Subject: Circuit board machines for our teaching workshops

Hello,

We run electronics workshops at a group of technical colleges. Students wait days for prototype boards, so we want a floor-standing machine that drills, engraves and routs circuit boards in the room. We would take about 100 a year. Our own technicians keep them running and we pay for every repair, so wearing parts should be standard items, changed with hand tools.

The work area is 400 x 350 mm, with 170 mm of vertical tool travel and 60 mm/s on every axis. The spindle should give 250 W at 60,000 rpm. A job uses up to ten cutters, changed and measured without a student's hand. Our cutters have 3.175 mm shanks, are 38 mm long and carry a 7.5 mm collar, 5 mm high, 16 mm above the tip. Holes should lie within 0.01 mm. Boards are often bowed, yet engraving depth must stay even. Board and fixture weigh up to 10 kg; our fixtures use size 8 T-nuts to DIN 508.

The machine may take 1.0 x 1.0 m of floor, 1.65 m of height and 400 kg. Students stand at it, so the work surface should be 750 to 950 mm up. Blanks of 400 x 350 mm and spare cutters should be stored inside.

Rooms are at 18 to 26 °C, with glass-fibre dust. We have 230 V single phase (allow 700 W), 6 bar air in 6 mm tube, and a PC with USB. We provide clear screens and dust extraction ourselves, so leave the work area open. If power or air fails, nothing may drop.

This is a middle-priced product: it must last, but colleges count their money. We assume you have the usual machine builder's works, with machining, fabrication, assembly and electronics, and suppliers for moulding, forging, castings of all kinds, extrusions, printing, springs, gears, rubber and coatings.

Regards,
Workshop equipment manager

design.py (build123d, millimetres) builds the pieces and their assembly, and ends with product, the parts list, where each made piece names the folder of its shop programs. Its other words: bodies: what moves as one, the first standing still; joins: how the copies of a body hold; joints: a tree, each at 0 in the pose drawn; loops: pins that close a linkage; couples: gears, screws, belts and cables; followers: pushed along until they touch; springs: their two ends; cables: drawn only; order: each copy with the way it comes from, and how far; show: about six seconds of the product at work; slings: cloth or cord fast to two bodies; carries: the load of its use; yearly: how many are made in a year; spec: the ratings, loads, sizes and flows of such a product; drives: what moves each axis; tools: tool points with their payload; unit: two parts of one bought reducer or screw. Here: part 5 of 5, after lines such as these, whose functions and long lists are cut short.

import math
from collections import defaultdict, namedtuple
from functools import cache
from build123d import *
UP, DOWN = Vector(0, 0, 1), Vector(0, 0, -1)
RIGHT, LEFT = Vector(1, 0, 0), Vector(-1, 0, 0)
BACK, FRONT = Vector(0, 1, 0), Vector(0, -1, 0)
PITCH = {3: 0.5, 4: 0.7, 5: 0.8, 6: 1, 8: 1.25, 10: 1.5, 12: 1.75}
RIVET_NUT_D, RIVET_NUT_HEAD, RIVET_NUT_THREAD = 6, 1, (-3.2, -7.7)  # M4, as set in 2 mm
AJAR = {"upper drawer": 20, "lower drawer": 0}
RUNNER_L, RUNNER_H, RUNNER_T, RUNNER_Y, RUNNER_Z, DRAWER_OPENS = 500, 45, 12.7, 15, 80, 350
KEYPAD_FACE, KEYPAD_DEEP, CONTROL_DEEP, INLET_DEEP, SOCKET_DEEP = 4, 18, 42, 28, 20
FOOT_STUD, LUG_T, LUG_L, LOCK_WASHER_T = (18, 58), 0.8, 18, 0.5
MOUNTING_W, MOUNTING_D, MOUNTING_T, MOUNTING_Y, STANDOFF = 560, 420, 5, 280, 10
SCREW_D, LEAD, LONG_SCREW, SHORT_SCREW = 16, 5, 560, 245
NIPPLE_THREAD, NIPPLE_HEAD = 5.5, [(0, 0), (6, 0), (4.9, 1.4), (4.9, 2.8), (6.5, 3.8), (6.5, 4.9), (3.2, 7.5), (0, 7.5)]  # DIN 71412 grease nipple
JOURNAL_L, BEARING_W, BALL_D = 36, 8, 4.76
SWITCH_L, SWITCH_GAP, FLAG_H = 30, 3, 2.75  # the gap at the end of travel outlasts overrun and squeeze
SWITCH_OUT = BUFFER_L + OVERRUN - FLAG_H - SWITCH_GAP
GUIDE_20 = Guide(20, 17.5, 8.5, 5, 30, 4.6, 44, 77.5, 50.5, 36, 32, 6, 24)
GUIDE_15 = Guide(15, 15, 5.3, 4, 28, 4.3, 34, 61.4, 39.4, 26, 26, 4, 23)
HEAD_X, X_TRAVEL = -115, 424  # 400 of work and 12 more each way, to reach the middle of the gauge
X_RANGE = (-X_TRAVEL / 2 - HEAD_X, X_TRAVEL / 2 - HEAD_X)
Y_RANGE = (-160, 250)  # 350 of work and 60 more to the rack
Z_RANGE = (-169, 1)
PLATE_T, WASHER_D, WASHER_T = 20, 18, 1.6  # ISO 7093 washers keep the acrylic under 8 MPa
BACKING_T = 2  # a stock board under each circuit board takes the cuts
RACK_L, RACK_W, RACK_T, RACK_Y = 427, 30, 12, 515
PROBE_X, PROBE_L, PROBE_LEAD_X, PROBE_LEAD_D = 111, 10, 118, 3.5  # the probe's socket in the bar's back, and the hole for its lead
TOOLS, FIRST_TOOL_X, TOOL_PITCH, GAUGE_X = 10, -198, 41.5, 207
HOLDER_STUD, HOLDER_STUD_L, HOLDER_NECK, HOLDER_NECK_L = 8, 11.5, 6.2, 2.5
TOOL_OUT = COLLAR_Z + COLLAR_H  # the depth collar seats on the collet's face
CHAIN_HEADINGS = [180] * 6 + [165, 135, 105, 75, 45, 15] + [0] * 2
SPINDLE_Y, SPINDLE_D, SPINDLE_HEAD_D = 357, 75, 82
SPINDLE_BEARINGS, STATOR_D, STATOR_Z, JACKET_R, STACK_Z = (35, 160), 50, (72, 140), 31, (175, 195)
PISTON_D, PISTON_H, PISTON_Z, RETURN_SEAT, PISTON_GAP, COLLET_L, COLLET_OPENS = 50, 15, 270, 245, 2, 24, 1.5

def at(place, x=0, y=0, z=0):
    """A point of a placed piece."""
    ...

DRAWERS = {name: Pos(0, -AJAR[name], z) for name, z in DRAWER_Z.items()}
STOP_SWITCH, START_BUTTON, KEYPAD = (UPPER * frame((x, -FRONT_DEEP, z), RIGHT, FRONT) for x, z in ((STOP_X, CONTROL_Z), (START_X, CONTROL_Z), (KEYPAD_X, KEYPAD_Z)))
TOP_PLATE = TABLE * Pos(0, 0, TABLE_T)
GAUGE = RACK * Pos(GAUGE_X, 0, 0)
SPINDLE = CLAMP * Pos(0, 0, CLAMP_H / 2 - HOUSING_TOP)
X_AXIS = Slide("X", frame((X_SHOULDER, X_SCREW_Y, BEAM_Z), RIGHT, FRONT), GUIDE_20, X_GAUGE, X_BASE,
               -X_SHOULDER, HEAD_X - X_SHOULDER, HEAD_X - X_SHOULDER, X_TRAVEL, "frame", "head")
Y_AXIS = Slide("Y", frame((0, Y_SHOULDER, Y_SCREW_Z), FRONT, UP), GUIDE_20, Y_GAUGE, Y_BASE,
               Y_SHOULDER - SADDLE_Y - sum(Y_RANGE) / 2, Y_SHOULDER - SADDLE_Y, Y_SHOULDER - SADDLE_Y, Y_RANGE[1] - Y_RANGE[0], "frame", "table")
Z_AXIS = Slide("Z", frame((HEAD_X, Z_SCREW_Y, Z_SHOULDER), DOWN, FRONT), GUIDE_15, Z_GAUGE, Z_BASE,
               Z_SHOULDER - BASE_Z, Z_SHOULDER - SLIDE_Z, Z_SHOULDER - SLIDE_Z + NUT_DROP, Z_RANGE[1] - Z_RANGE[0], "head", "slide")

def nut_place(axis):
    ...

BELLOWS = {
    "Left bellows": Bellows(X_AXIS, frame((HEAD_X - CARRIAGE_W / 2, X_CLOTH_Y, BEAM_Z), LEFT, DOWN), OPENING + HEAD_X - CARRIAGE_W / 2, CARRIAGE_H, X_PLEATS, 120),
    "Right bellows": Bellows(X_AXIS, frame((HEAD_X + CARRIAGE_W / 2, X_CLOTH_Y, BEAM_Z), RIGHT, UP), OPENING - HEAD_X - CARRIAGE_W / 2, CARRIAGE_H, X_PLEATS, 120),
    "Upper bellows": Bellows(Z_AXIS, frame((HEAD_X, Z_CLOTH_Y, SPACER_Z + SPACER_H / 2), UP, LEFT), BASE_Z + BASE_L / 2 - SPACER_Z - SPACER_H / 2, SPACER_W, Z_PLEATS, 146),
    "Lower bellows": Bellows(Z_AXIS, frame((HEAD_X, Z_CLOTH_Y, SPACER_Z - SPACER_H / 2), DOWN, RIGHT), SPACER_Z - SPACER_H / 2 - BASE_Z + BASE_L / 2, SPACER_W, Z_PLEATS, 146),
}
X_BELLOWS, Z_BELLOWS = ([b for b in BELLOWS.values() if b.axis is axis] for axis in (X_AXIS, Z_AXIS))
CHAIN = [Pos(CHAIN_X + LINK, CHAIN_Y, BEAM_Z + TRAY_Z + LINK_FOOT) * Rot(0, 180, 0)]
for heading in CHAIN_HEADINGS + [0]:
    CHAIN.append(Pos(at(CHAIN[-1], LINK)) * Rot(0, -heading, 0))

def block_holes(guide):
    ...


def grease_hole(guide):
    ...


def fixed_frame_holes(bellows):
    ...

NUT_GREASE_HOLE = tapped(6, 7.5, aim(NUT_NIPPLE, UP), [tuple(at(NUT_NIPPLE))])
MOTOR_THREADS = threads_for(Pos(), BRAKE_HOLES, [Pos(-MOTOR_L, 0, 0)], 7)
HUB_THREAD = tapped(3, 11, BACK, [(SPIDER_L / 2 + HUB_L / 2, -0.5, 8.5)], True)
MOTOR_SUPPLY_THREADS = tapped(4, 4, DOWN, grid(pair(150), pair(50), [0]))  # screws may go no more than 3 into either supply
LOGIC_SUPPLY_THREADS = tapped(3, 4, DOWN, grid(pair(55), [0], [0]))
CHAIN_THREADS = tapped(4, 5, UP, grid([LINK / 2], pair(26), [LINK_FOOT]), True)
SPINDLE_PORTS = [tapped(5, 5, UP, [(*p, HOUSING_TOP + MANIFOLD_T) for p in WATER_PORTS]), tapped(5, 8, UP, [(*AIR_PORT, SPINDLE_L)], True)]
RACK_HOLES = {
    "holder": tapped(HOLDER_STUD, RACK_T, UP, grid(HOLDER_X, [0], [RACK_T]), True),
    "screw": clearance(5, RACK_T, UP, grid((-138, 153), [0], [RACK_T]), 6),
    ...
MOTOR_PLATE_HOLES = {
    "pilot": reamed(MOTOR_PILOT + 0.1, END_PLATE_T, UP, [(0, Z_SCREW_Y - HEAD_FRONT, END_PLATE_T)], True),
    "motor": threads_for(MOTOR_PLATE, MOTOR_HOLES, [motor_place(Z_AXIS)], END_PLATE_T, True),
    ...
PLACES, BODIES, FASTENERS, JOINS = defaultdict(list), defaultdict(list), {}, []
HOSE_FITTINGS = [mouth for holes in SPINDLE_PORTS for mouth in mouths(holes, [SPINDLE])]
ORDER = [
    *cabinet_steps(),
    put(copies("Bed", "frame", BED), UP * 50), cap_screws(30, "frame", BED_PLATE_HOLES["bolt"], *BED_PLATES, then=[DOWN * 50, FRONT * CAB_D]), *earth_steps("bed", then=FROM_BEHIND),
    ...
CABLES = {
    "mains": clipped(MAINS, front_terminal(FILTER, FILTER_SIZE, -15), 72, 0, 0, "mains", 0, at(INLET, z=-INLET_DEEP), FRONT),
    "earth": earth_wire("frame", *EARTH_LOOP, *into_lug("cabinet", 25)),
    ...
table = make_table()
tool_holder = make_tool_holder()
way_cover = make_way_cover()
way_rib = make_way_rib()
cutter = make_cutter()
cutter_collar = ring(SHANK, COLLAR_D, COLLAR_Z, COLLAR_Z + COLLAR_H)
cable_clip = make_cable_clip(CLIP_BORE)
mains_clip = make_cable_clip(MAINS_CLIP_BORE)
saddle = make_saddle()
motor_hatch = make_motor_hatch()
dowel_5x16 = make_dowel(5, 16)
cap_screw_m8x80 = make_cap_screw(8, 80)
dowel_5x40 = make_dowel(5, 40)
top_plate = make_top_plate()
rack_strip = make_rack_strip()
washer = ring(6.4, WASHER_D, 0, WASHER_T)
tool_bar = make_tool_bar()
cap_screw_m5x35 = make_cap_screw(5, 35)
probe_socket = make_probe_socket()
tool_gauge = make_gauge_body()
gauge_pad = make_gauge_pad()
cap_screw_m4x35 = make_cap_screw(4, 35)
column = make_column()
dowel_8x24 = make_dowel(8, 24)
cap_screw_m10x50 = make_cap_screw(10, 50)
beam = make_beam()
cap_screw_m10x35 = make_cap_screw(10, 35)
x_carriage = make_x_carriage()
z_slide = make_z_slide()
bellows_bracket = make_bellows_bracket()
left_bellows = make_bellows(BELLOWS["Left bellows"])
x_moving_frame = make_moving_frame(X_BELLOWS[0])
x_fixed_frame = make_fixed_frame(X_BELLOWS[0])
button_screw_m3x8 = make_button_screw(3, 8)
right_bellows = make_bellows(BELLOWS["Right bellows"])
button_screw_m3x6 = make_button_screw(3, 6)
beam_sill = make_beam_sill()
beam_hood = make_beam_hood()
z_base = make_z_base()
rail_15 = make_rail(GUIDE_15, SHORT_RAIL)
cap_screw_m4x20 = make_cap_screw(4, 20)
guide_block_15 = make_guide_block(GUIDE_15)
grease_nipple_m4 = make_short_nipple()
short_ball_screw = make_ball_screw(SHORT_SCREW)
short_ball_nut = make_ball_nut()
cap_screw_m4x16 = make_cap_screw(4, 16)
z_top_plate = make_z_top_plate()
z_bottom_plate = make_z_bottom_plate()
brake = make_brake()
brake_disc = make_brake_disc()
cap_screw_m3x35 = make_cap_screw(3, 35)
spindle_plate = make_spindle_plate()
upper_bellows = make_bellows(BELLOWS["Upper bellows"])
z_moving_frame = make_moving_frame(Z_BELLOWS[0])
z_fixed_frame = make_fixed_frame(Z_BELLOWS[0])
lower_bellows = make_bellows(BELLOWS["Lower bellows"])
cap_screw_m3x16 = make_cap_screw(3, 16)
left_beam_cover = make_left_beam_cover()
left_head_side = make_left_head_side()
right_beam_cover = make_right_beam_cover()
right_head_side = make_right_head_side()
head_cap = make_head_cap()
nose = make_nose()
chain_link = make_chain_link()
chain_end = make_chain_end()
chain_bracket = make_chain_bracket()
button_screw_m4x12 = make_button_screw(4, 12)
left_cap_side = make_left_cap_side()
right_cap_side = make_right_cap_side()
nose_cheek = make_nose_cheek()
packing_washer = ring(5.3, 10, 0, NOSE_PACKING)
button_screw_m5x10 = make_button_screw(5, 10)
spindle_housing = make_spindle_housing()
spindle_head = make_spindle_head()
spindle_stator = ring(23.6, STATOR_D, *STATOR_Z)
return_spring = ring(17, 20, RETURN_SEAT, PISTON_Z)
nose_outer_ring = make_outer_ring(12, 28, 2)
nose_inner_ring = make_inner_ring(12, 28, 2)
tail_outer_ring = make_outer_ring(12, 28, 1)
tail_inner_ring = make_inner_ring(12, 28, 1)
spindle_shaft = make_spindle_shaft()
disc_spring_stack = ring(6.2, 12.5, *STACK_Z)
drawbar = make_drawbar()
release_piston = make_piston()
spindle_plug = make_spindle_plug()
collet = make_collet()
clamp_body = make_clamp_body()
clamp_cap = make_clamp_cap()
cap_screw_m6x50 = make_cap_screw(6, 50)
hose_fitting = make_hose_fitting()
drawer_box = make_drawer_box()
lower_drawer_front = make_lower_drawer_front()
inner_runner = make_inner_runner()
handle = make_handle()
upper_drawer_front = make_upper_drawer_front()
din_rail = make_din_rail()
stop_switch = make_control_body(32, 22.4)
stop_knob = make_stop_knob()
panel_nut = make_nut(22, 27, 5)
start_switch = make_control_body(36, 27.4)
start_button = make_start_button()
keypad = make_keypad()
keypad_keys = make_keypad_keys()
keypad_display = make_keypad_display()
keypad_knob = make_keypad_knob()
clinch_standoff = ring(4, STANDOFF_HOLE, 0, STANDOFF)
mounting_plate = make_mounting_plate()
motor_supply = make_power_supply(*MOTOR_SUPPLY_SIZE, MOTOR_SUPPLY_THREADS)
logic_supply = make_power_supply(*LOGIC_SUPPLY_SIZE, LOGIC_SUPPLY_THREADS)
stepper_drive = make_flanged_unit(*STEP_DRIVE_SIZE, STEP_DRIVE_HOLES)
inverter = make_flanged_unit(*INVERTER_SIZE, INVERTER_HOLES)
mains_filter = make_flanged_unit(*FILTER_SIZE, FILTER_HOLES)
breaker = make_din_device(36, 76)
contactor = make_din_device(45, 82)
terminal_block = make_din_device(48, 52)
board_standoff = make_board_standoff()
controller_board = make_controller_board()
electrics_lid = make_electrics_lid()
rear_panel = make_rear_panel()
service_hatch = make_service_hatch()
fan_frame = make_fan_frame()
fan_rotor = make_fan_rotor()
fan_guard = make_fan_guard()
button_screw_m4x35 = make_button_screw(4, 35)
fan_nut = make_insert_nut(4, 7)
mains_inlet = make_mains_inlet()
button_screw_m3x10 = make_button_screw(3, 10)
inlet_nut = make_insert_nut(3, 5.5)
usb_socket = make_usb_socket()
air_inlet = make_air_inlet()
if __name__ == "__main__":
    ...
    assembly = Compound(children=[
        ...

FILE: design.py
        *[place * table for place in PLACES["Table"]],  # Table
        *[place * tool_holder for place in PLACES["Tool holder"]],  # Tool holder
        *[place * way_cover for place in PLACES["Way cover"]],  # Way cover
        *[place * way_rib for place in PLACES["Way rib"]],  # Way rib
        *[place * cutter for place in PLACES["Cutter"]],  # Cutter
        *[place * cutter_collar for place in PLACES["Cutter collar"]],  # Cutter collar
        *[place * cable_clip for place in PLACES["Cable clip"]],  # Cable clip
        *[place * mains_clip for place in PLACES["Mains clip"]],  # Mains clip
        *[place * saddle for place in PLACES["Saddle"]],  # Saddle
        *[place * motor_hatch for place in PLACES["Motor hatch"]],  # Motor hatch
        *[place * dowel_5x16 for place in PLACES["Dowel 5x16"]],  # Dowel 5x16
        *[place * cap_screw_m8x80 for place in PLACES["Cap screw M8x80"]],  # Cap screw M8x80
        *[place * dowel_5x40 for place in PLACES["Dowel 5x40"]],  # Dowel 5x40
        *[place * top_plate for place in PLACES["Top plate"]],  # Top plate
        *[place * rack_strip for place in PLACES["Rack strip"]],  # Rack strip
        *[place * washer for place in PLACES["Washer"]],  # Washer
        *[place * tool_bar for place in PLACES["Tool bar"]],  # Tool bar
        *[place * cap_screw_m5x35 for place in PLACES["Cap screw M5x35"]],  # Cap screw M5x35
        *[place * probe_socket for place in PLACES["Probe socket"]],  # Probe socket
        *[place * tool_gauge for place in PLACES["Tool gauge"]],  # Tool gauge
        *[place * gauge_pad for place in PLACES["Gauge pad"]],  # Gauge pad
        *[place * cap_screw_m4x35 for place in PLACES["Cap screw M4x35"]],  # Cap screw M4x35
        *[place * column for place in PLACES["Column"]],  # Column
        *[place * dowel_8x24 for place in PLACES["Dowel 8x24"]],  # Dowel 8x24
        *[place * cap_screw_m10x50 for place in PLACES["Cap screw M10x50"]],  # Cap screw M10x50
        *[place * beam for place in PLACES["Beam"]],  # Beam

        *[place * cap_screw_m10x35 for place in PLACES["Cap screw M10x35"]],  # Cap screw M10x35
        *[place * x_carriage for place in PLACES["X carriage"]],  # X carriage
        *[place * z_slide for place in PLACES["Z slide"]],  # Z slide
        *[place * bellows_bracket for place in PLACES["Bellows bracket"]],  # Bellows bracket
        *[place * left_bellows for place in PLACES["Left bellows"]],  # Left bellows
        *[place * x_moving_frame for place in PLACES["X moving frame"]],  # X moving frame
        *[place * x_fixed_frame for place in PLACES["X fixed frame"]],  # X fixed frame
        *[place * button_screw_m3x8 for place in PLACES["Button screw M3x8"]],  # Button screw M3x8
        *[place * right_bellows for place in PLACES["Right bellows"]],  # Right bellows
        *[place * button_screw_m3x6 for place in PLACES["Button screw M3x6"]],  # Button screw M3x6
        *[place * beam_sill for place in PLACES["Beam sill"]],  # Beam sill
        *[place * beam_hood for place in PLACES["Beam hood"]],  # Beam hood
        *[place * z_base for place in PLACES["Z base"]],  # Z base
        *[place * rail_15 for place in PLACES["Rail 15"]],  # Rail 15
        *[place * cap_screw_m4x20 for place in PLACES["Cap screw M4x20"]],  # Cap screw M4x20
        *[place * guide_block_15 for place in PLACES["Guide block 15"]],  # Guide block 15
        *[place * grease_nipple_m4 for place in PLACES["Grease nipple M4"]],  # Grease nipple M4
        *[place * short_ball_screw for place in PLACES["Short ball screw"]],  # Short ball screw
        *[place * short_ball_nut for place in PLACES["Short ball nut"]],  # Short ball nut
        *[place * cap_screw_m4x16 for place in PLACES["Cap screw M4x16"]],  # Cap screw M4x16
        *[place * z_top_plate for place in PLACES["Z top plate"]],  # Z top plate
        *[place * z_bottom_plate for place in PLACES["Z bottom plate"]],  # Z bottom plate
        *[place * brake for place in PLACES["Brake"]],  # Brake
        *[place * brake_disc for place in PLACES["Brake disc"]],  # Brake disc
        *[place * cap_screw_m3x35 for place in PLACES["Cap screw M3x35"]],  # Cap screw M3x35
        *[place * spindle_plate for place in PLACES["Spindle plate"]],  # Spindle plate
        *[place * upper_bellows for place in PLACES["Upper bellows"]],  # Upper bellows
        *[place * z_moving_frame for place in PLACES["Z moving frame"]],  # Z moving frame
        *[place * z_fixed_frame for place in PLACES["Z fixed frame"]],  # Z fixed frame
        *[place * lower_bellows for place in PLACES["Lower bellows"]],  # Lower bellows
        *[place * cap_screw_m3x16 for place in PLACES["Cap screw M3x16"]],  # Cap screw M3x16
        *[place * left_beam_cover for place in PLACES["Left beam cover"]],  # Left beam cover
        *[place * left_head_side for place in PLACES["Left head side"]],  # Left head side
        *[place * right_beam_cover for place in PLACES["Right beam cover"]],  # Right beam cover
        *[place * right_head_side for place in PLACES["Right head side"]],  # Right head side
        *[place * head_cap for place in PLACES["Head cap"]],  # Head cap
        *[place * nose for place in PLACES["Nose"]],  # Nose
        *[place * chain_link for place in PLACES["Chain link"]],  # Chain link
        *[place * chain_end for place in PLACES["Chain end"]],  # Chain end
        *[place * chain_bracket for place in PLACES["Chain bracket"]],  # Chain bracket
        *[place * button_screw_m4x12 for place in PLACES["Button screw M4x12"]],  # Button screw M4x12
        *[place * left_cap_side for place in PLACES["Left cap side"]],  # Left cap side
        *[place * right_cap_side for place in PLACES["Right cap side"]],  # Right cap side
        *[place * nose_cheek for place in PLACES["Nose cheek"]],  # Nose cheek
        *[place * packing_washer for place in PLACES["Packing washer"]],  # Packing washer
        *[place * button_screw_m5x10 for place in PLACES["Button screw M5x10"]],  # Button screw M5x10
        *[place * spindle_housing for place in PLACES["Spindle housing"]],  # Spindle housing
        *[place * spindle_head for place in PLACES["Spindle head"]],  # Spindle head
        *[place * spindle_stator for place in PLACES["Spindle stator"]],  # Spindle stator
        *[place * return_spring for place in PLACES["Return spring"]],  # Return spring
        *[place * nose_outer_ring for place in PLACES["Nose outer ring"]],  # Nose outer ring
        *[place * nose_inner_ring for place in PLACES["Nose inner ring"]],  # Nose inner ring
        *[place * tail_outer_ring for place in PLACES["Tail outer ring"]],  # Tail outer ring
        *[place * tail_inner_ring for place in PLACES["Tail inner ring"]],  # Tail inner ring
        *[place * spindle_shaft for place in PLACES["Spindle shaft"]],  # Spindle shaft
        *[place * disc_spring_stack for place in PLACES["Disc spring stack"]],  # Disc spring stack
        *[place * drawbar for place in PLACES["Drawbar"]],  # Drawbar
        *[place * release_piston for place in PLACES["Release piston"]],  # Release piston
        *[place * spindle_plug for place in PLACES["Spindle plug"]],  # Spindle plug
        *[place * collet for place in PLACES["Collet"]],  # Collet
        *[place * clamp_body for place in PLACES["Clamp body"]],  # Clamp body
        *[place * clamp_cap for place in PLACES["Clamp cap"]],  # Clamp cap
        *[place * cap_screw_m6x50 for place in PLACES["Cap screw M6x50"]],  # Cap screw M6x50
        *[place * hose_fitting for place in PLACES["Hose fitting"]],  # Hose fitting
        *[place * drawer_box for place in PLACES["Drawer box"]],  # Drawer box
        *[place * lower_drawer_front for place in PLACES["Lower drawer front"]],  # Lower drawer front
        *[place * inner_runner for place in PLACES["Inner runner"]],  # Inner runner
        *[place * handle for place in PLACES["Handle"]],  # Handle
        *[place * upper_drawer_front for place in PLACES["Upper drawer front"]],  # Upper drawer front
        *[place * din_rail for place in PLACES["DIN rail"]],  # DIN rail
        *[place * stop_switch for place in PLACES["Stop switch"]],  # Stop switch
        *[place * stop_knob for place in PLACES["Stop knob"]],  # Stop knob
        *[place * panel_nut for place in PLACES["Panel nut"]],  # Panel nut
        *[place * start_switch for place in PLACES["Start switch"]],  # Start switch
        *[place * start_button for place in PLACES["Start button"]],  # Start button
        *[place * keypad for place in PLACES["Keypad"]],  # Keypad
        *[place * keypad_keys for place in PLACES["Keypad keys"]],  # Keypad keys
        *[place * keypad_display for place in PLACES["Keypad display"]],  # Keypad display
        *[place * keypad_knob for place in PLACES["Keypad knob"]],  # Keypad knob
        *[place * clinch_standoff for place in PLACES["Clinch standoff"]],  # Clinch standoff
        *[place * mounting_plate for place in PLACES["Mounting plate"]],  # Mounting plate
        *[place * motor_supply for place in PLACES["Motor supply"]],  # Motor supply
        *[place * logic_supply for place in PLACES["Logic supply"]],  # Logic supply
        *[place * stepper_drive for place in PLACES["Stepper drive"]],  # Stepper drive
        *[place * inverter for place in PLACES["Inverter"]],  # Inverter
        *[place * mains_filter for place in PLACES["Mains filter"]],  # Mains filter
        *[place * breaker for place in PLACES["Breaker"]],  # Breaker
        *[place * contactor for place in PLACES["Contactor"]],  # Contactor
        *[place * terminal_block for place in PLACES["Terminal block"]],  # Terminal block
        *[place * board_standoff for place in PLACES["Board standoff"]],  # Board standoff
        *[place * controller_board for place in PLACES["Controller board"]],  # Controller board
        *[place * electrics_lid for place in PLACES["Electrics lid"]],  # Electrics lid
        *[place * rear_panel for place in PLACES["Rear panel"]],  # Rear panel
        *[place * service_hatch for place in PLACES["Service hatch"]],  # Service hatch
        *[place * fan_frame for place in PLACES["Fan frame"]],  # Fan frame
        *[place * fan_rotor for place in PLACES["Fan rotor"]],  # Fan rotor
        *[place * fan_guard for place in PLACES["Fan guard"]],  # Fan guard
        *[place * button_screw_m4x35 for place in PLACES["Button screw M4x35"]],  # Button screw M4x35
        *[place * fan_nut for place in PLACES["Fan nut"]],  # Fan nut
        *[place * mains_inlet for place in PLACES["Mains inlet"]],  # Mains inlet
        *[place * button_screw_m3x10 for place in PLACES["Button screw M3x10"]],  # Button screw M3x10
        *[place * inlet_nut for place in PLACES["Inlet nut"]],  # Inlet nut
        *[place * usb_socket for place in PLACES["USB socket"]],  # USB socket
        *[place * air_inlet for place in PLACES["Air inlet"]],  # Air inlet
    ])

# ================================================================ product

ORANGE, CREAM, DARK, GREY = "#e2664e paint", "#d6d4c4 paint", "#1e2024 paint", "#9a9c98 paint"
ALLOY, BLACK = "aluminium", "black plastic"
MADE = [
    ("mild steel S235", DARK, ["Front post", "Rear post", "Cross tube", "Side tube", "Runner bearer", "Foot plate", "Bed plate", "Chain bracket"]),
    ("steel DC01", DARK, ["Side panel", "Cabinet floor", "Gland plate", "Rear panel", "Service hatch", "Electrics lid"]),
    ("steel DC01", ORANGE, ["Upper drawer front", "Lower drawer front", "Drawer box", "Nose", "Nose cheek", "Beam hood", "Beam sill", "Left beam cover",
                            "Right beam cover", "Left head side", "Right head side", "Head cap", "Left cap side", "Right cap side"]),
    ("steel DC01", GREY, ["Way cover", "Motor hatch"]),
    ("mild steel S235", GREY, ["Way rib"]),
    ("steel DC01", "zinc steel", ["Bellows bracket", "Coupling guard"]),
    ("stainless steel 304", "stainless steel", ["Handle"]),
    ("cast iron", CREAM, ["Bed", "Column", "Beam"]),
    ("aluminium 6061-T6", ALLOY, ["Nut bracket", "Motor mount", "Stop block", "Saddle", "Table bridge", "Table", "X carriage", "Z base", "Z top plate",
                                  "Z bottom plate", "Z slide", "Spindle plate", "Clamp body", "Clamp cap"]),
    ("aluminium 6061-T6", "black anodised aluminium", ["Tool bar"]),
    ("aluminium 5052-H32", ALLOY, ["Mounting plate"]),
    ("acrylic", "#b0a5a5 plastic", ["Top plate", "Rack strip"]),
    ("acetal (POM)", "#d9a08c plastic", ["Tool holder"]),
    ("FR4", "green plastic", ["Controller board"]),
]


def inside_threads(*sets):
    return [{"male": False, "d": h.d, "pitch": h.pitch, "from": list(p), "to": list(Vector(p) - h.way * h.depth)} for h in sets for p in h.points]


def thread(male, d, pitch, start, end, way=UP):
    return [{"male": male, "d": d, "pitch": pitch, "from": list(way * start), "to": list(way * end)}]


def unit(sold_as, *parts):
    """The parts of a bought unit, each as name, material, finish, grams and threads."""
    return {name: {"bought": sold_as, "material": material, "finish": finish, "grams": grams, **({"threads": threads[0]} if threads else {})}
            for name, material, finish, grams, *threads in parts}


PIECES = {name: {"folder": name.lower().replace(" ", "_"), "material": material, "finish": finish} for material, finish, names in MADE for name in names}
PIECES["Tool holder"]["threads"] = thread(True, HOLDER_STUD, PITCH[HOLDER_STUD], -HOLDER_NECK_L, -HOLDER_STUD_L)
PIECES["Tool bar"]["threads"] = inside_threads(RACK_HOLES["holder"], RACK_HOLES["probe socket"])
PIECES["Z top plate"]["threads"] = inside_threads(*[holes for holes in MOTOR_PLATE_HOLES.values() if holes.kind == "tap"])
STEEL, NYLON = ("steel", "steel"), ("PA6", BLACK)
BOUGHT = {
    **unit("profile rail 20, 600 long", ("Rail 20", *STEEL, 1330)),
    **unit("ball carriage for profile rail 20, standard, 17.8 kN", ("Guide block 20", *STEEL, 300, inside_threads(block_holes(GUIDE_20), grease_hole(GUIDE_20)))),
    **unit("profile rail 15, 308 long", ("Rail 15", *STEEL, 450)),
    **unit("ball carriage for profile rail 15, standard, 11.4 kN", ("Guide block 15", *STEEL, 180, inside_threads(block_holes(GUIDE_15), grease_hole(GUIDE_15)))),
    # Oversize balls take the play out of the X and Y nuts; the slide's weight keeps the Z nut on one flank
    **unit("ball screw and nut 16 x 5, thread 560 long, 13.5 kN, preloaded", ("Long ball screw", *STEEL, 840, thread(True, 12, 1, -22, -JOURNAL_L, RIGHT)),
           ("Long ball nut", *STEEL, 220, inside_threads(NUT_GREASE_HOLE))),
    **unit("ball screw and nut 16 x 5, thread 245 long, 13.5 kN", ("Short ball screw", *STEEL, 400, thread(True, 12, 1, -22, -JOURNAL_L, RIGHT)),
           ("Short ball nut", *STEEL, 220, inside_threads(NUT_GREASE_HOLE))),
    # Every nipple looks along its slide; the gun reaches it with the way cover drawn out, or a bellows unscrewed from its carriage
    **unit("grease nipple M6, DIN 71412 A, straight", ("Grease nipple M6", "steel", "zinc steel", 3.1, thread(True, 6, 1, 0, -NIPPLE_THREAD))),
    **unit("grease nipple M6, DIN 71412 C, 90 degrees", ("Angled nipple", "steel", "zinc steel", 8.3, thread(True, 6, 1, 0, -NIPPLE_THREAD))),
    **unit("grease nipple M4, short ball head, straight", ("Grease nipple M4", "steel", "zinc steel", 1, thread(True, 4, 0.7, 0, -4))),
    **unit("fixed support BK12 with two angular contact ball bearings 7001", ("Fixed support", "steel", "blackened steel", 300),
           ("Thrust outer ring", *STEEL, 20), ("Thrust inner ring", *STEEL, 22), ("Bearing spacer", *STEEL, 5)),
    **unit("floating support BF12 with ball bearing 6000", ("Floating support", "steel", "blackened steel", 270), ("Floating outer ring", *STEEL, 9), ("Floating inner ring", *STEEL, 10)),
    **unit("square bearing lock nut M12 x 1", ("Lock nut", "steel", "blackened steel", 15, thread(False, 12, 1, 0, 8))),
    **unit("shaft circlip DIN 471 10 x 1, groove 9.6 x 1.1", ("Circlip", "spring steel", "blackened steel", 0.4)),
    **unit("clamping hub of a jaw coupling D25, bore 10", ("Screw hub", ALLOY, ALLOY, 13, inside_threads(HUB_THREAD))),
    **unit("clamping hub of a jaw coupling D25, bore 8", ("Motor hub", ALLOY, ALLOY, 14, inside_threads(HUB_THREAD))),
    **unit("spider of a jaw coupling D25, 98 Shore A, 5 N m", ("Coupling spider", "TPU", "red plastic", 2)),
    **unit("stepper motor NEMA 23, 76 long, 1.9 N m, 24 V 2.8 A, double shaft", ("Stepper motor", "steel", "black paint", 680, inside_threads(MOTOR_THREADS)), ("Motor rotor", *STEEL, 370)),
    **unit("spring-applied motor brake 1 N m, 24 V 7 W", ("Brake", "steel", "black paint", 290), ("Brake disc", *STEEL, 40)),
    **unit("inductive proximity sensor M8 x 1, 30 long, non-flush, range 6, 24 V NPN", ("Home switch", "brass", "nickel", 10, thread(True, 8, 1, SWITCH_OUT, SWITCH_OUT - SWITCH_L))),
    **unit("stop bolt M4 with a urethane rubber bumper 15 x 5, 90 Shore A", ("Buffer stud", "steel", "zinc steel", 14, thread(True, 4, 0.7, 0, -13)), ("Buffer", "rubber", "black rubber", 1)),
    **unit("pleated way bellows 168 wide, with end frames", *[(name, "fabric", "black fabric", 45) for name in ("Left bellows", "Right bellows")],
           ("X moving frame", "steel", "black paint", 55), ("X fixed frame", "steel", "black paint", 55, inside_threads(fixed_frame_holes(X_BELLOWS[0])))),
    **unit("pleated way bellows 165 wide, with end frames", *[(name, "fabric", "black fabric", 25) for name in ("Upper bellows", "Lower bellows")],
           ("Z moving frame", "steel", "black paint", 54), ("Z fixed frame", "steel", "black paint", 54, inside_threads(fixed_frame_holes(Z_BELLOWS[0])))),
    **unit("drag chain 18 x 45, pitch 33, with steel ends", ("Chain link", *NYLON, 11), ("Chain end", "steel", "zinc steel", 75, inside_threads(CHAIN_THREADS))),
    **unit("water-cooled motor spindle 75, 60000 rpm, 250 W, with speed pulse output and pneumatic collet 3.175",
           ("Spindle housing", "stainless steel", "chrome", 2900), ("Spindle head", ALLOY, "black paint", 1250, inside_threads(*SPINDLE_PORTS)),
           ("Spindle stator", "steel", "copper", 600), ("Spindle shaft", *STEEL, 300),
           ("Nose outer ring", *STEEL, 20), ("Nose inner ring", *STEEL, 22), ("Tail outer ring", *STEEL, 10), ("Tail inner ring", *STEEL, 11),
           ("Drawbar", *STEEL, 40, thread(False, 4, 0.7, COLLET_L, COLLET_L + 10)), ("Disc spring stack", "spring steel", "blackened steel", 11), ("Release piston", ALLOY, ALLOY, 100),
           ("Return spring", "spring steel", "steel", 6), ("Spindle plug", "zinc", "nickel", 25)),
    **unit("collet clamp for 3.175 shanks, M4", ("Collet", *STEEL, 6, thread(True, 4, 0.7, COLLET_L, COLLET_L + 8))),
    **unit("push-in pneumatic fitting M5, 6 mm tube, straight, 10 bar", ("Hose fitting", "brass", "nickel", 11, thread(True, 5, 0.8, 0, -4))),
    **unit("carbide circuit board cutter 3.175 x 38, with depth collar", ("Cutter", *STEEL, 2), ("Cutter collar", "PA6", "white plastic", 0.2)),
    **unit("tool length gauge with plunger, 24 V", ("Tool gauge", "stainless steel", "stainless steel", 95), ("Gauge pad", *STEEL, 17)),
    # The probe's twin lead, which clips to the board's copper and to the tool's shank, is plugged in only to measure
    **unit("two-pole jack socket 2.5 mm, M6, insulated", ("Probe socket", "PA6", "red plastic", 1.5, thread(True, 6, 1, 0, -PROBE_L))),
    **unit("levelling foot M12 x 40, base 50, 450 kg", ("Levelling foot", "steel", "black paint", 75, thread(True, 12, 1.75, *FOOT_STUD))),
    **unit("cabinet rail of a partial-extension ball slide 45 x 500, opens 350, 45 kg", ("Outer runner", "steel", "zinc steel", 330)),
    **unit("drawer rail of a partial-extension ball slide 45 x 500, opens 350, 45 kg", ("Inner runner", "steel", "zinc steel", 270)),
    **unit("rotary stop switch 22 mm, latching, 1 NC, 24 V", ("Stop switch", "PA6", "#a3281e plastic", 28, thread(True, 22, 1.5, 0, -16)), ("Stop knob", *NYLON, 10)),
    **unit("green start push button for a 22 mm hole, bezel 36, 1 NO, 24 V", ("Start switch", *NYLON, 28, thread(True, 22, 1.5, 0, -16)), ("Start button", "PA6", "#16a36c plastic", 5)),
    **unit("panel nut M22 x 1.5", ("Panel nut", *NYLON, 2, thread(False, 22, 1.5, 0, 5))),
    **unit("inverter keypad with display, snap-in, 5 V", ("Keypad", "ABS", "#393b46 plastic", 70), ("Keypad keys", "ABS", "white plastic", 2),
           ("Keypad display", "PC", "#2a1418 plastic", 2), ("Keypad knob", "ABS", "#54565c plastic", 2)),
    **unit("mains inlet IEC 60320 C14 with two-pole switch and 6.3 A fuse, 250 V, flanged, with insulating boot", ("Mains inlet", *NYLON, 40)),
    **unit("USB-B panel socket, M22", ("USB socket", *NYLON, 15, thread(True, 22, 1.5, 0, -SOCKET_DEEP))),
    **unit("push-in bulkhead union M22, 6 mm tube, 10 bar", ("Air inlet", "brass", "nickel", 70, thread(True, 22, 1.5, 0, -SOCKET_DEEP))),
    **unit("axial fan 120 x 120 x 25, 24 V 3 W, 135 m3/h", ("Fan frame", "PBT", BLACK, 110), ("Fan rotor", "PBT", BLACK, 45)),
    **unit("wire finger guard 120 x 120", ("Fan guard", "steel", "chrome", 32)),
    **unit("enclosed power supply 230 V to 24 V, 350 W, with terminal cover", ("Motor supply", ALLOY, ALLOY, 760, inside_threads(MOTOR_SUPPLY_THREADS))),
    **unit("enclosed power supply 230 V to 24 V, 50 W, with terminal cover", ("Logic supply", ALLOY, ALLOY, 230, inside_threads(LOGIC_SUPPLY_THREADS))),
    **unit("microstepping driver 24 to 50 V, 4.2 A", ("Stepper drive", ALLOY, "black paint", 280)),
    **unit("spindle inverter 230 V 400 W, 1000 Hz, with analogue and pulse inputs, three signal contacts and terminal cover", ("Inverter", "PC-ABS", "dark grey plastic", 900)),
    **unit("mains filter 250 V 6 A, with finger-safe terminals and an earth terminal", ("Mains filter", "steel", "zinc steel", 170)),
    **unit("DIN rail EN 60715 35 x 7.5, 170 long", ("DIN rail", "steel", "zinc steel", 60)),
    **unit("circuit breaker 2 pole C6, 230 V, finger-safe, for DIN rail", ("Breaker", "PA6", "white plastic", 200)),
    **unit("contactor 9 A with two auxiliary contacts, coil 24 V, finger-safe, for DIN rail", ("Contactor", "PA6", "grey plastic", 300)),
    **unit("terminal block, 8 ways, 24 V, for DIN rail", ("Terminal block", "PA6", "grey plastic", 110)),
    **unit("brass hexagon pillar M3 x 10, with a 6 mm stud",
           ("Board standoff", "brass", "brass", 2, thread(True, 3, 0.5, 0, -6) + thread(False, 3, 0.5, STANDOFF, STANDOFF - 7))),
    **unit("ring terminal M4 for the earth wire", ("Earth lug", "copper", "tin", 1.5)),
    **unit("slit strain-relief grommet for seven cables of 3 to 7 mm, 40 mm hole, 1.5 mm panel", ("Grommet", "rubber", "black rubber", 9)),
    **unit("push-in blanking cap for a 6.6 mm hole", ("Hole plug", "LDPE", BLACK, 0.2)),
    **unit("nylon P-clip 6 mm, 10 wide, M4, black", ("Cable clip", *NYLON, 0.7)),
    **unit("nylon P-clip 7 mm, 10 wide, M4, black", ("Mains clip", *NYLON, 0.8)),
    **unit("flat-head steel rivet nut M4, as set in a 2 mm wall", ("Rivet nut", "steel", "zinc steel", 1.4, thread(False, 4, 0.7, *RIVET_NUT_THREAD))),
    **unit("spindle cooler with tank, level glass, radiator, pump and flow contact, 24 V 15 W", ("Cooler", "steel", "grey paint", 3200)),
    **unit("air filter regulator with 24 V pressure switch and bracket, 6 mm tube", ("Air regulator", ALLOY, "grey paint", 380)),
    **unit("solenoid valve 3/2, 24 V 3 W, 6 mm tube", ("Air valve", ALLOY, ALLOY, 120)),
    **unit("toothed lock washer DIN 6798 A, M4", ("Toothed washer", "spring steel", "zinc steel", 0.15)),
    **unit("large or penny washer ISO7093 M6, 18 x 1.6, zinc steel", ("Washer", "steel", "zinc steel", 2.8)),
    "Packing washer": {"bought": "ISO7089 M5"},
    "Foot nut": {"bought": "ISO4035 M12"},
    "Switch nut": {"bought": "ISO4035 M8x1"},
    "Fan nut": {"bought": "ISO10511 M4"},
    "Inlet nut": {"bought": "ISO10511 M3"},
    "Clinch nut": {"bought": "CLINCH M4"},
    "Clinch standoff": {"bought": "STANDOFF M4x10"},
    **FASTENERS,
}
for springy in ("Circlip", *BELLOWS):
    BOUGHT[springy]["flexible"] = True  # the bellows fold rather than spring


def joint(name, kind, on, moves, point, axis, limits=None, **words):
    return {"name": name, "type": kind, "on": on, "moves": moves, "at": list(point), "axis": list(axis), **({"range": list(limits)} if limits else {}), **words}


AXES = [(X_AXIS, RIGHT, X_RANGE, "Long", 2, 2), (Y_AXIS, BACK, Y_RANGE, "Long", 1, 1), (Z_AXIS, UP, Z_RANGE, "Short", 1, 3)]
BENDS = [a - b for a, b in zip([180] + CHAIN_HEADINGS, CHAIN_HEADINGS)]
RACK_PLACE = SPINDLE_Y - RACK_Y
GAUGE_TOUCH = at(GAUGE, z=33).Z - at(SPINDLE, z=-TOOL_OUT).Z
ENGRAVING = at(TOP_PLATE, z=PLATE_T + BACKING_T + 1.5).Z - at(SPINDLE, z=-TOOL_OUT).Z

product = {
    "name": "PCB drilling and engraving machine",
    "yearly": 100,
    "pieces": {**PIECES, **BOUGHT},
    "bodies": dict(BODIES),
    "joins": JOINS,
    "joints": [
        *[joint(axis.name, "slide", axis.on, axis.moves, at(nut_place(axis)), way, limits) for axis, way, limits, *_ in AXES],
        *[joint(f"{axis.name} screw", "hinge", axis.on, f"{axis.name} screw", at(axis.place), way) for axis, way, *_ in AXES],
        joint("spindle", "hinge", "slide", "spindle", at(SPINDLE), DOWN),
        joint("release", "slide", "slide", "piston", at(SPINDLE, z=PISTON_Z), DOWN, (0, PISTON_GAP + COLLET_OPENS)),
        joint("collet", "slide", "spindle", "drawbar", at(SPINDLE), DOWN, (0, COLLET_OPENS)),
        # A latch in each runner stops the drawer when open and lets it out when pressed, and a detent keeps it shut; neither is drawn
        *[joint(name, "slide", "frame", name, at(place, z=RUNNER_Z), FRONT, (-AJAR[name], DRAWER_OPENS - AJAR[name]), comes_out=True) for name, place in DRAWERS.items()],
        # A detent inside its switch holds the stop knob; the start button is not held but springs back
        joint("stop", "hinge", "upper drawer", "stop knob", at(STOP_SWITCH), BACK, (0, 90), holds_by=["Stop switch-1", "Stop knob-1"]),
        joint("start", "slide", "upper drawer", "start button", at(START_BUTTON), BACK, (0, 3), holds_by=["Start switch-1", "Start button-1"]),
        *[joint(f"chain {k}", "hinge", f"link {k - 1}" if k > 1 else "frame", f"link {k}", at(CHAIN[k]), BACK, (-8 - bend if k > 1 else -1, 45 - bend), limp=True) for k, bend in enumerate(BENDS, 1)],
    ],
    "loops": [{"between": [f"link {len(BENDS)}", "head"], "at": list(at(CHAIN[-1])), "axis": list(BACK)}],
    "couples": [{"follows": f"{axis.name} screw", "drive": axis.name, "ratio": -360 / LEAD, "between": [f"{size} ball screw-{k}", f"{size} ball nut-{k}"], "unit": True}
                for axis, way, limits, size, k, motor in AXES],
    "followers": [{"joint": "collet", "between": ["Drawbar-1", "Release piston-1"], "toward": -1}],
    "springs": [
        {"copy": "Disc spring stack-1", "from": ["spindle", list(at(SPINDLE, z=STACK_Z[0]))], "to": ["drawbar", list(at(SPINDLE, z=STACK_Z[1]))]},
        {"copy": "Return spring-1", "from": ["slide", list(at(SPINDLE, z=RETURN_SEAT))], "to": ["piston", list(at(SPINDLE, z=PISTON_Z))]},
    ],
    "slings": [[f"{name}-1", bellows.axis.on, bellows.axis.moves] for name, bellows in BELLOWS.items()],
    # A slide's force: 2 pi x 0.9 x torque / 5 mm, with 0.62 N m at 720 rpm and 1.9 N m holding. The piston has 6 bar on 50 mm.
    "drives": [
        *[{"joint": axis.name, "by": [f"Stepper motor-{motor}", f"Motor rotor-{motor}"], "rated": 700, "peak": 2100, "speed": 60, "brake": axis is Z_AXIS} for axis, *_, motor in AXES],
        {"joint": "spindle", "by": ["Spindle stator-1", "Spindle shaft-1"], "rated": 0.04, "peak": 0.06, "speed": 360000},
        {"joint": "release", "by": ["Spindle head-1", "Release piston-1"], "rated": 1100, "peak": 1170, "speed": 20},
    ],
    "tools": [{"on": "Top plate-1", "at": list(at(TOP_PLATE, z=PLATE_T)), "payload_kg": 10}, {"on": "Drawbar-1", "at": list(at(SPINDLE, z=-TOOL_OUT)), "payload_kg": 0.01}],
    # Supply rails
    #   230 V, 3 A: fused inlet, filter, C6 breaker; from there to the logic supply, and through the contactor to the motor supply and the inverter
    #   24 V, 14.6 A: motor supply to the X, Y and Z stepper drives (4.2 A each) by "X power", "Y power" and "Z power"
    #   24 V, 2.2 A: logic supply to the terminal block; from there to the stop circuit and, by "supply", to the controller board
    #   5 V, 0.5 A: converter on the board, for its module and the step signals
    #   earth: from the inlet to the cabinet and the rear panel, from the cabinet to the bed, by the core in "mains" to the filter, the drawer and its lid,
    #     and by the cores in "inverter mains" and "spindle" to the spindle; "0 V earth" earths the logic supply's minus
    # Loads
    #   X, Y and Z motors, 2.8 A: their stepper drives, by "X motor", "Y motor" and "Z motor"; step and direction by "X drive", "Y drive" and "Z drive"
    #   spindle, 250 W, and its speed pulses: inverter, by "spindle"; run, reset and the 0 to 10 V speed from the board by "inverter"; settings by "keypad"
    #   the inverter's ready, at-speed and standstill contacts: board inputs, by "spindle state"; the slides feed only at speed and with water flowing
    #   Z brake 0.3 A, air valve 0.13 A, cooler 0.6 A, fan 0.13 A: board outputs, by "brake", "valve", "pump" and "fan"
    #     the valve takes its 24 V through the contactor and the standstill contact, so the collet cannot open on a turning shaft
    #   home switches, tool gauge, air pressure switch, cooler's flow contact: board inputs, by "X home", "Y home", "Z home", "gauge", "air" and "flow"
    #   flatness probe: a board input and its own 0 V return, by "probe" to the two poles of its socket
    #   stop switch and start button: in series with the contactor's coil, which holds itself; its second contact tells the board by "stop" and feeds the brake
    "cables": list(CABLES.values()),
    "order": ORDER,
    "show": [
        {"move": {"X": GAUGE_X - HEAD_X, "Y": RACK_PLACE, "Z": -90}, "seconds": 1.5},
        {"move": {"Z": GAUGE_TOUCH}, "seconds": 0.5},
        {"move": {"Z": -100}, "seconds": 0.3},
        {"move": {"X": 200, "Y": 120, "spindle": 1440}, "seconds": 1.2},
        {"move": {"Z": ENGRAVING, "spindle": 2520}, "seconds": 0.5},
        {"move": {"X": 60, "spindle": 3960}, "seconds": 0.7, "steady": True},
        {"move": {"Y": 20, "spindle": 5040}, "seconds": 0.5, "steady": True},
        {"move": {"X": 200, "spindle": 6480}, "seconds": 0.7, "steady": True},
        {"move": {"Z": -100, "spindle": 7200}, "seconds": 0.4},
        {"move": {"X": 0, "Y": 0, "Z": 0}, "seconds": 1},
    ],
    "carries": [{"on": ["Top plate-1"], "newtons": 100}],
    "spec": {
        "grams": 350000, "volts": 230, "watts": 700,
        "flows": [{"of": "water", "bar": 1, "in": list(at(HOSE_FITTINGS[0], z=10)), "out": list(at(HOSE_FITTINGS[1], z=10)), "bore": 2.5}],
    },
}
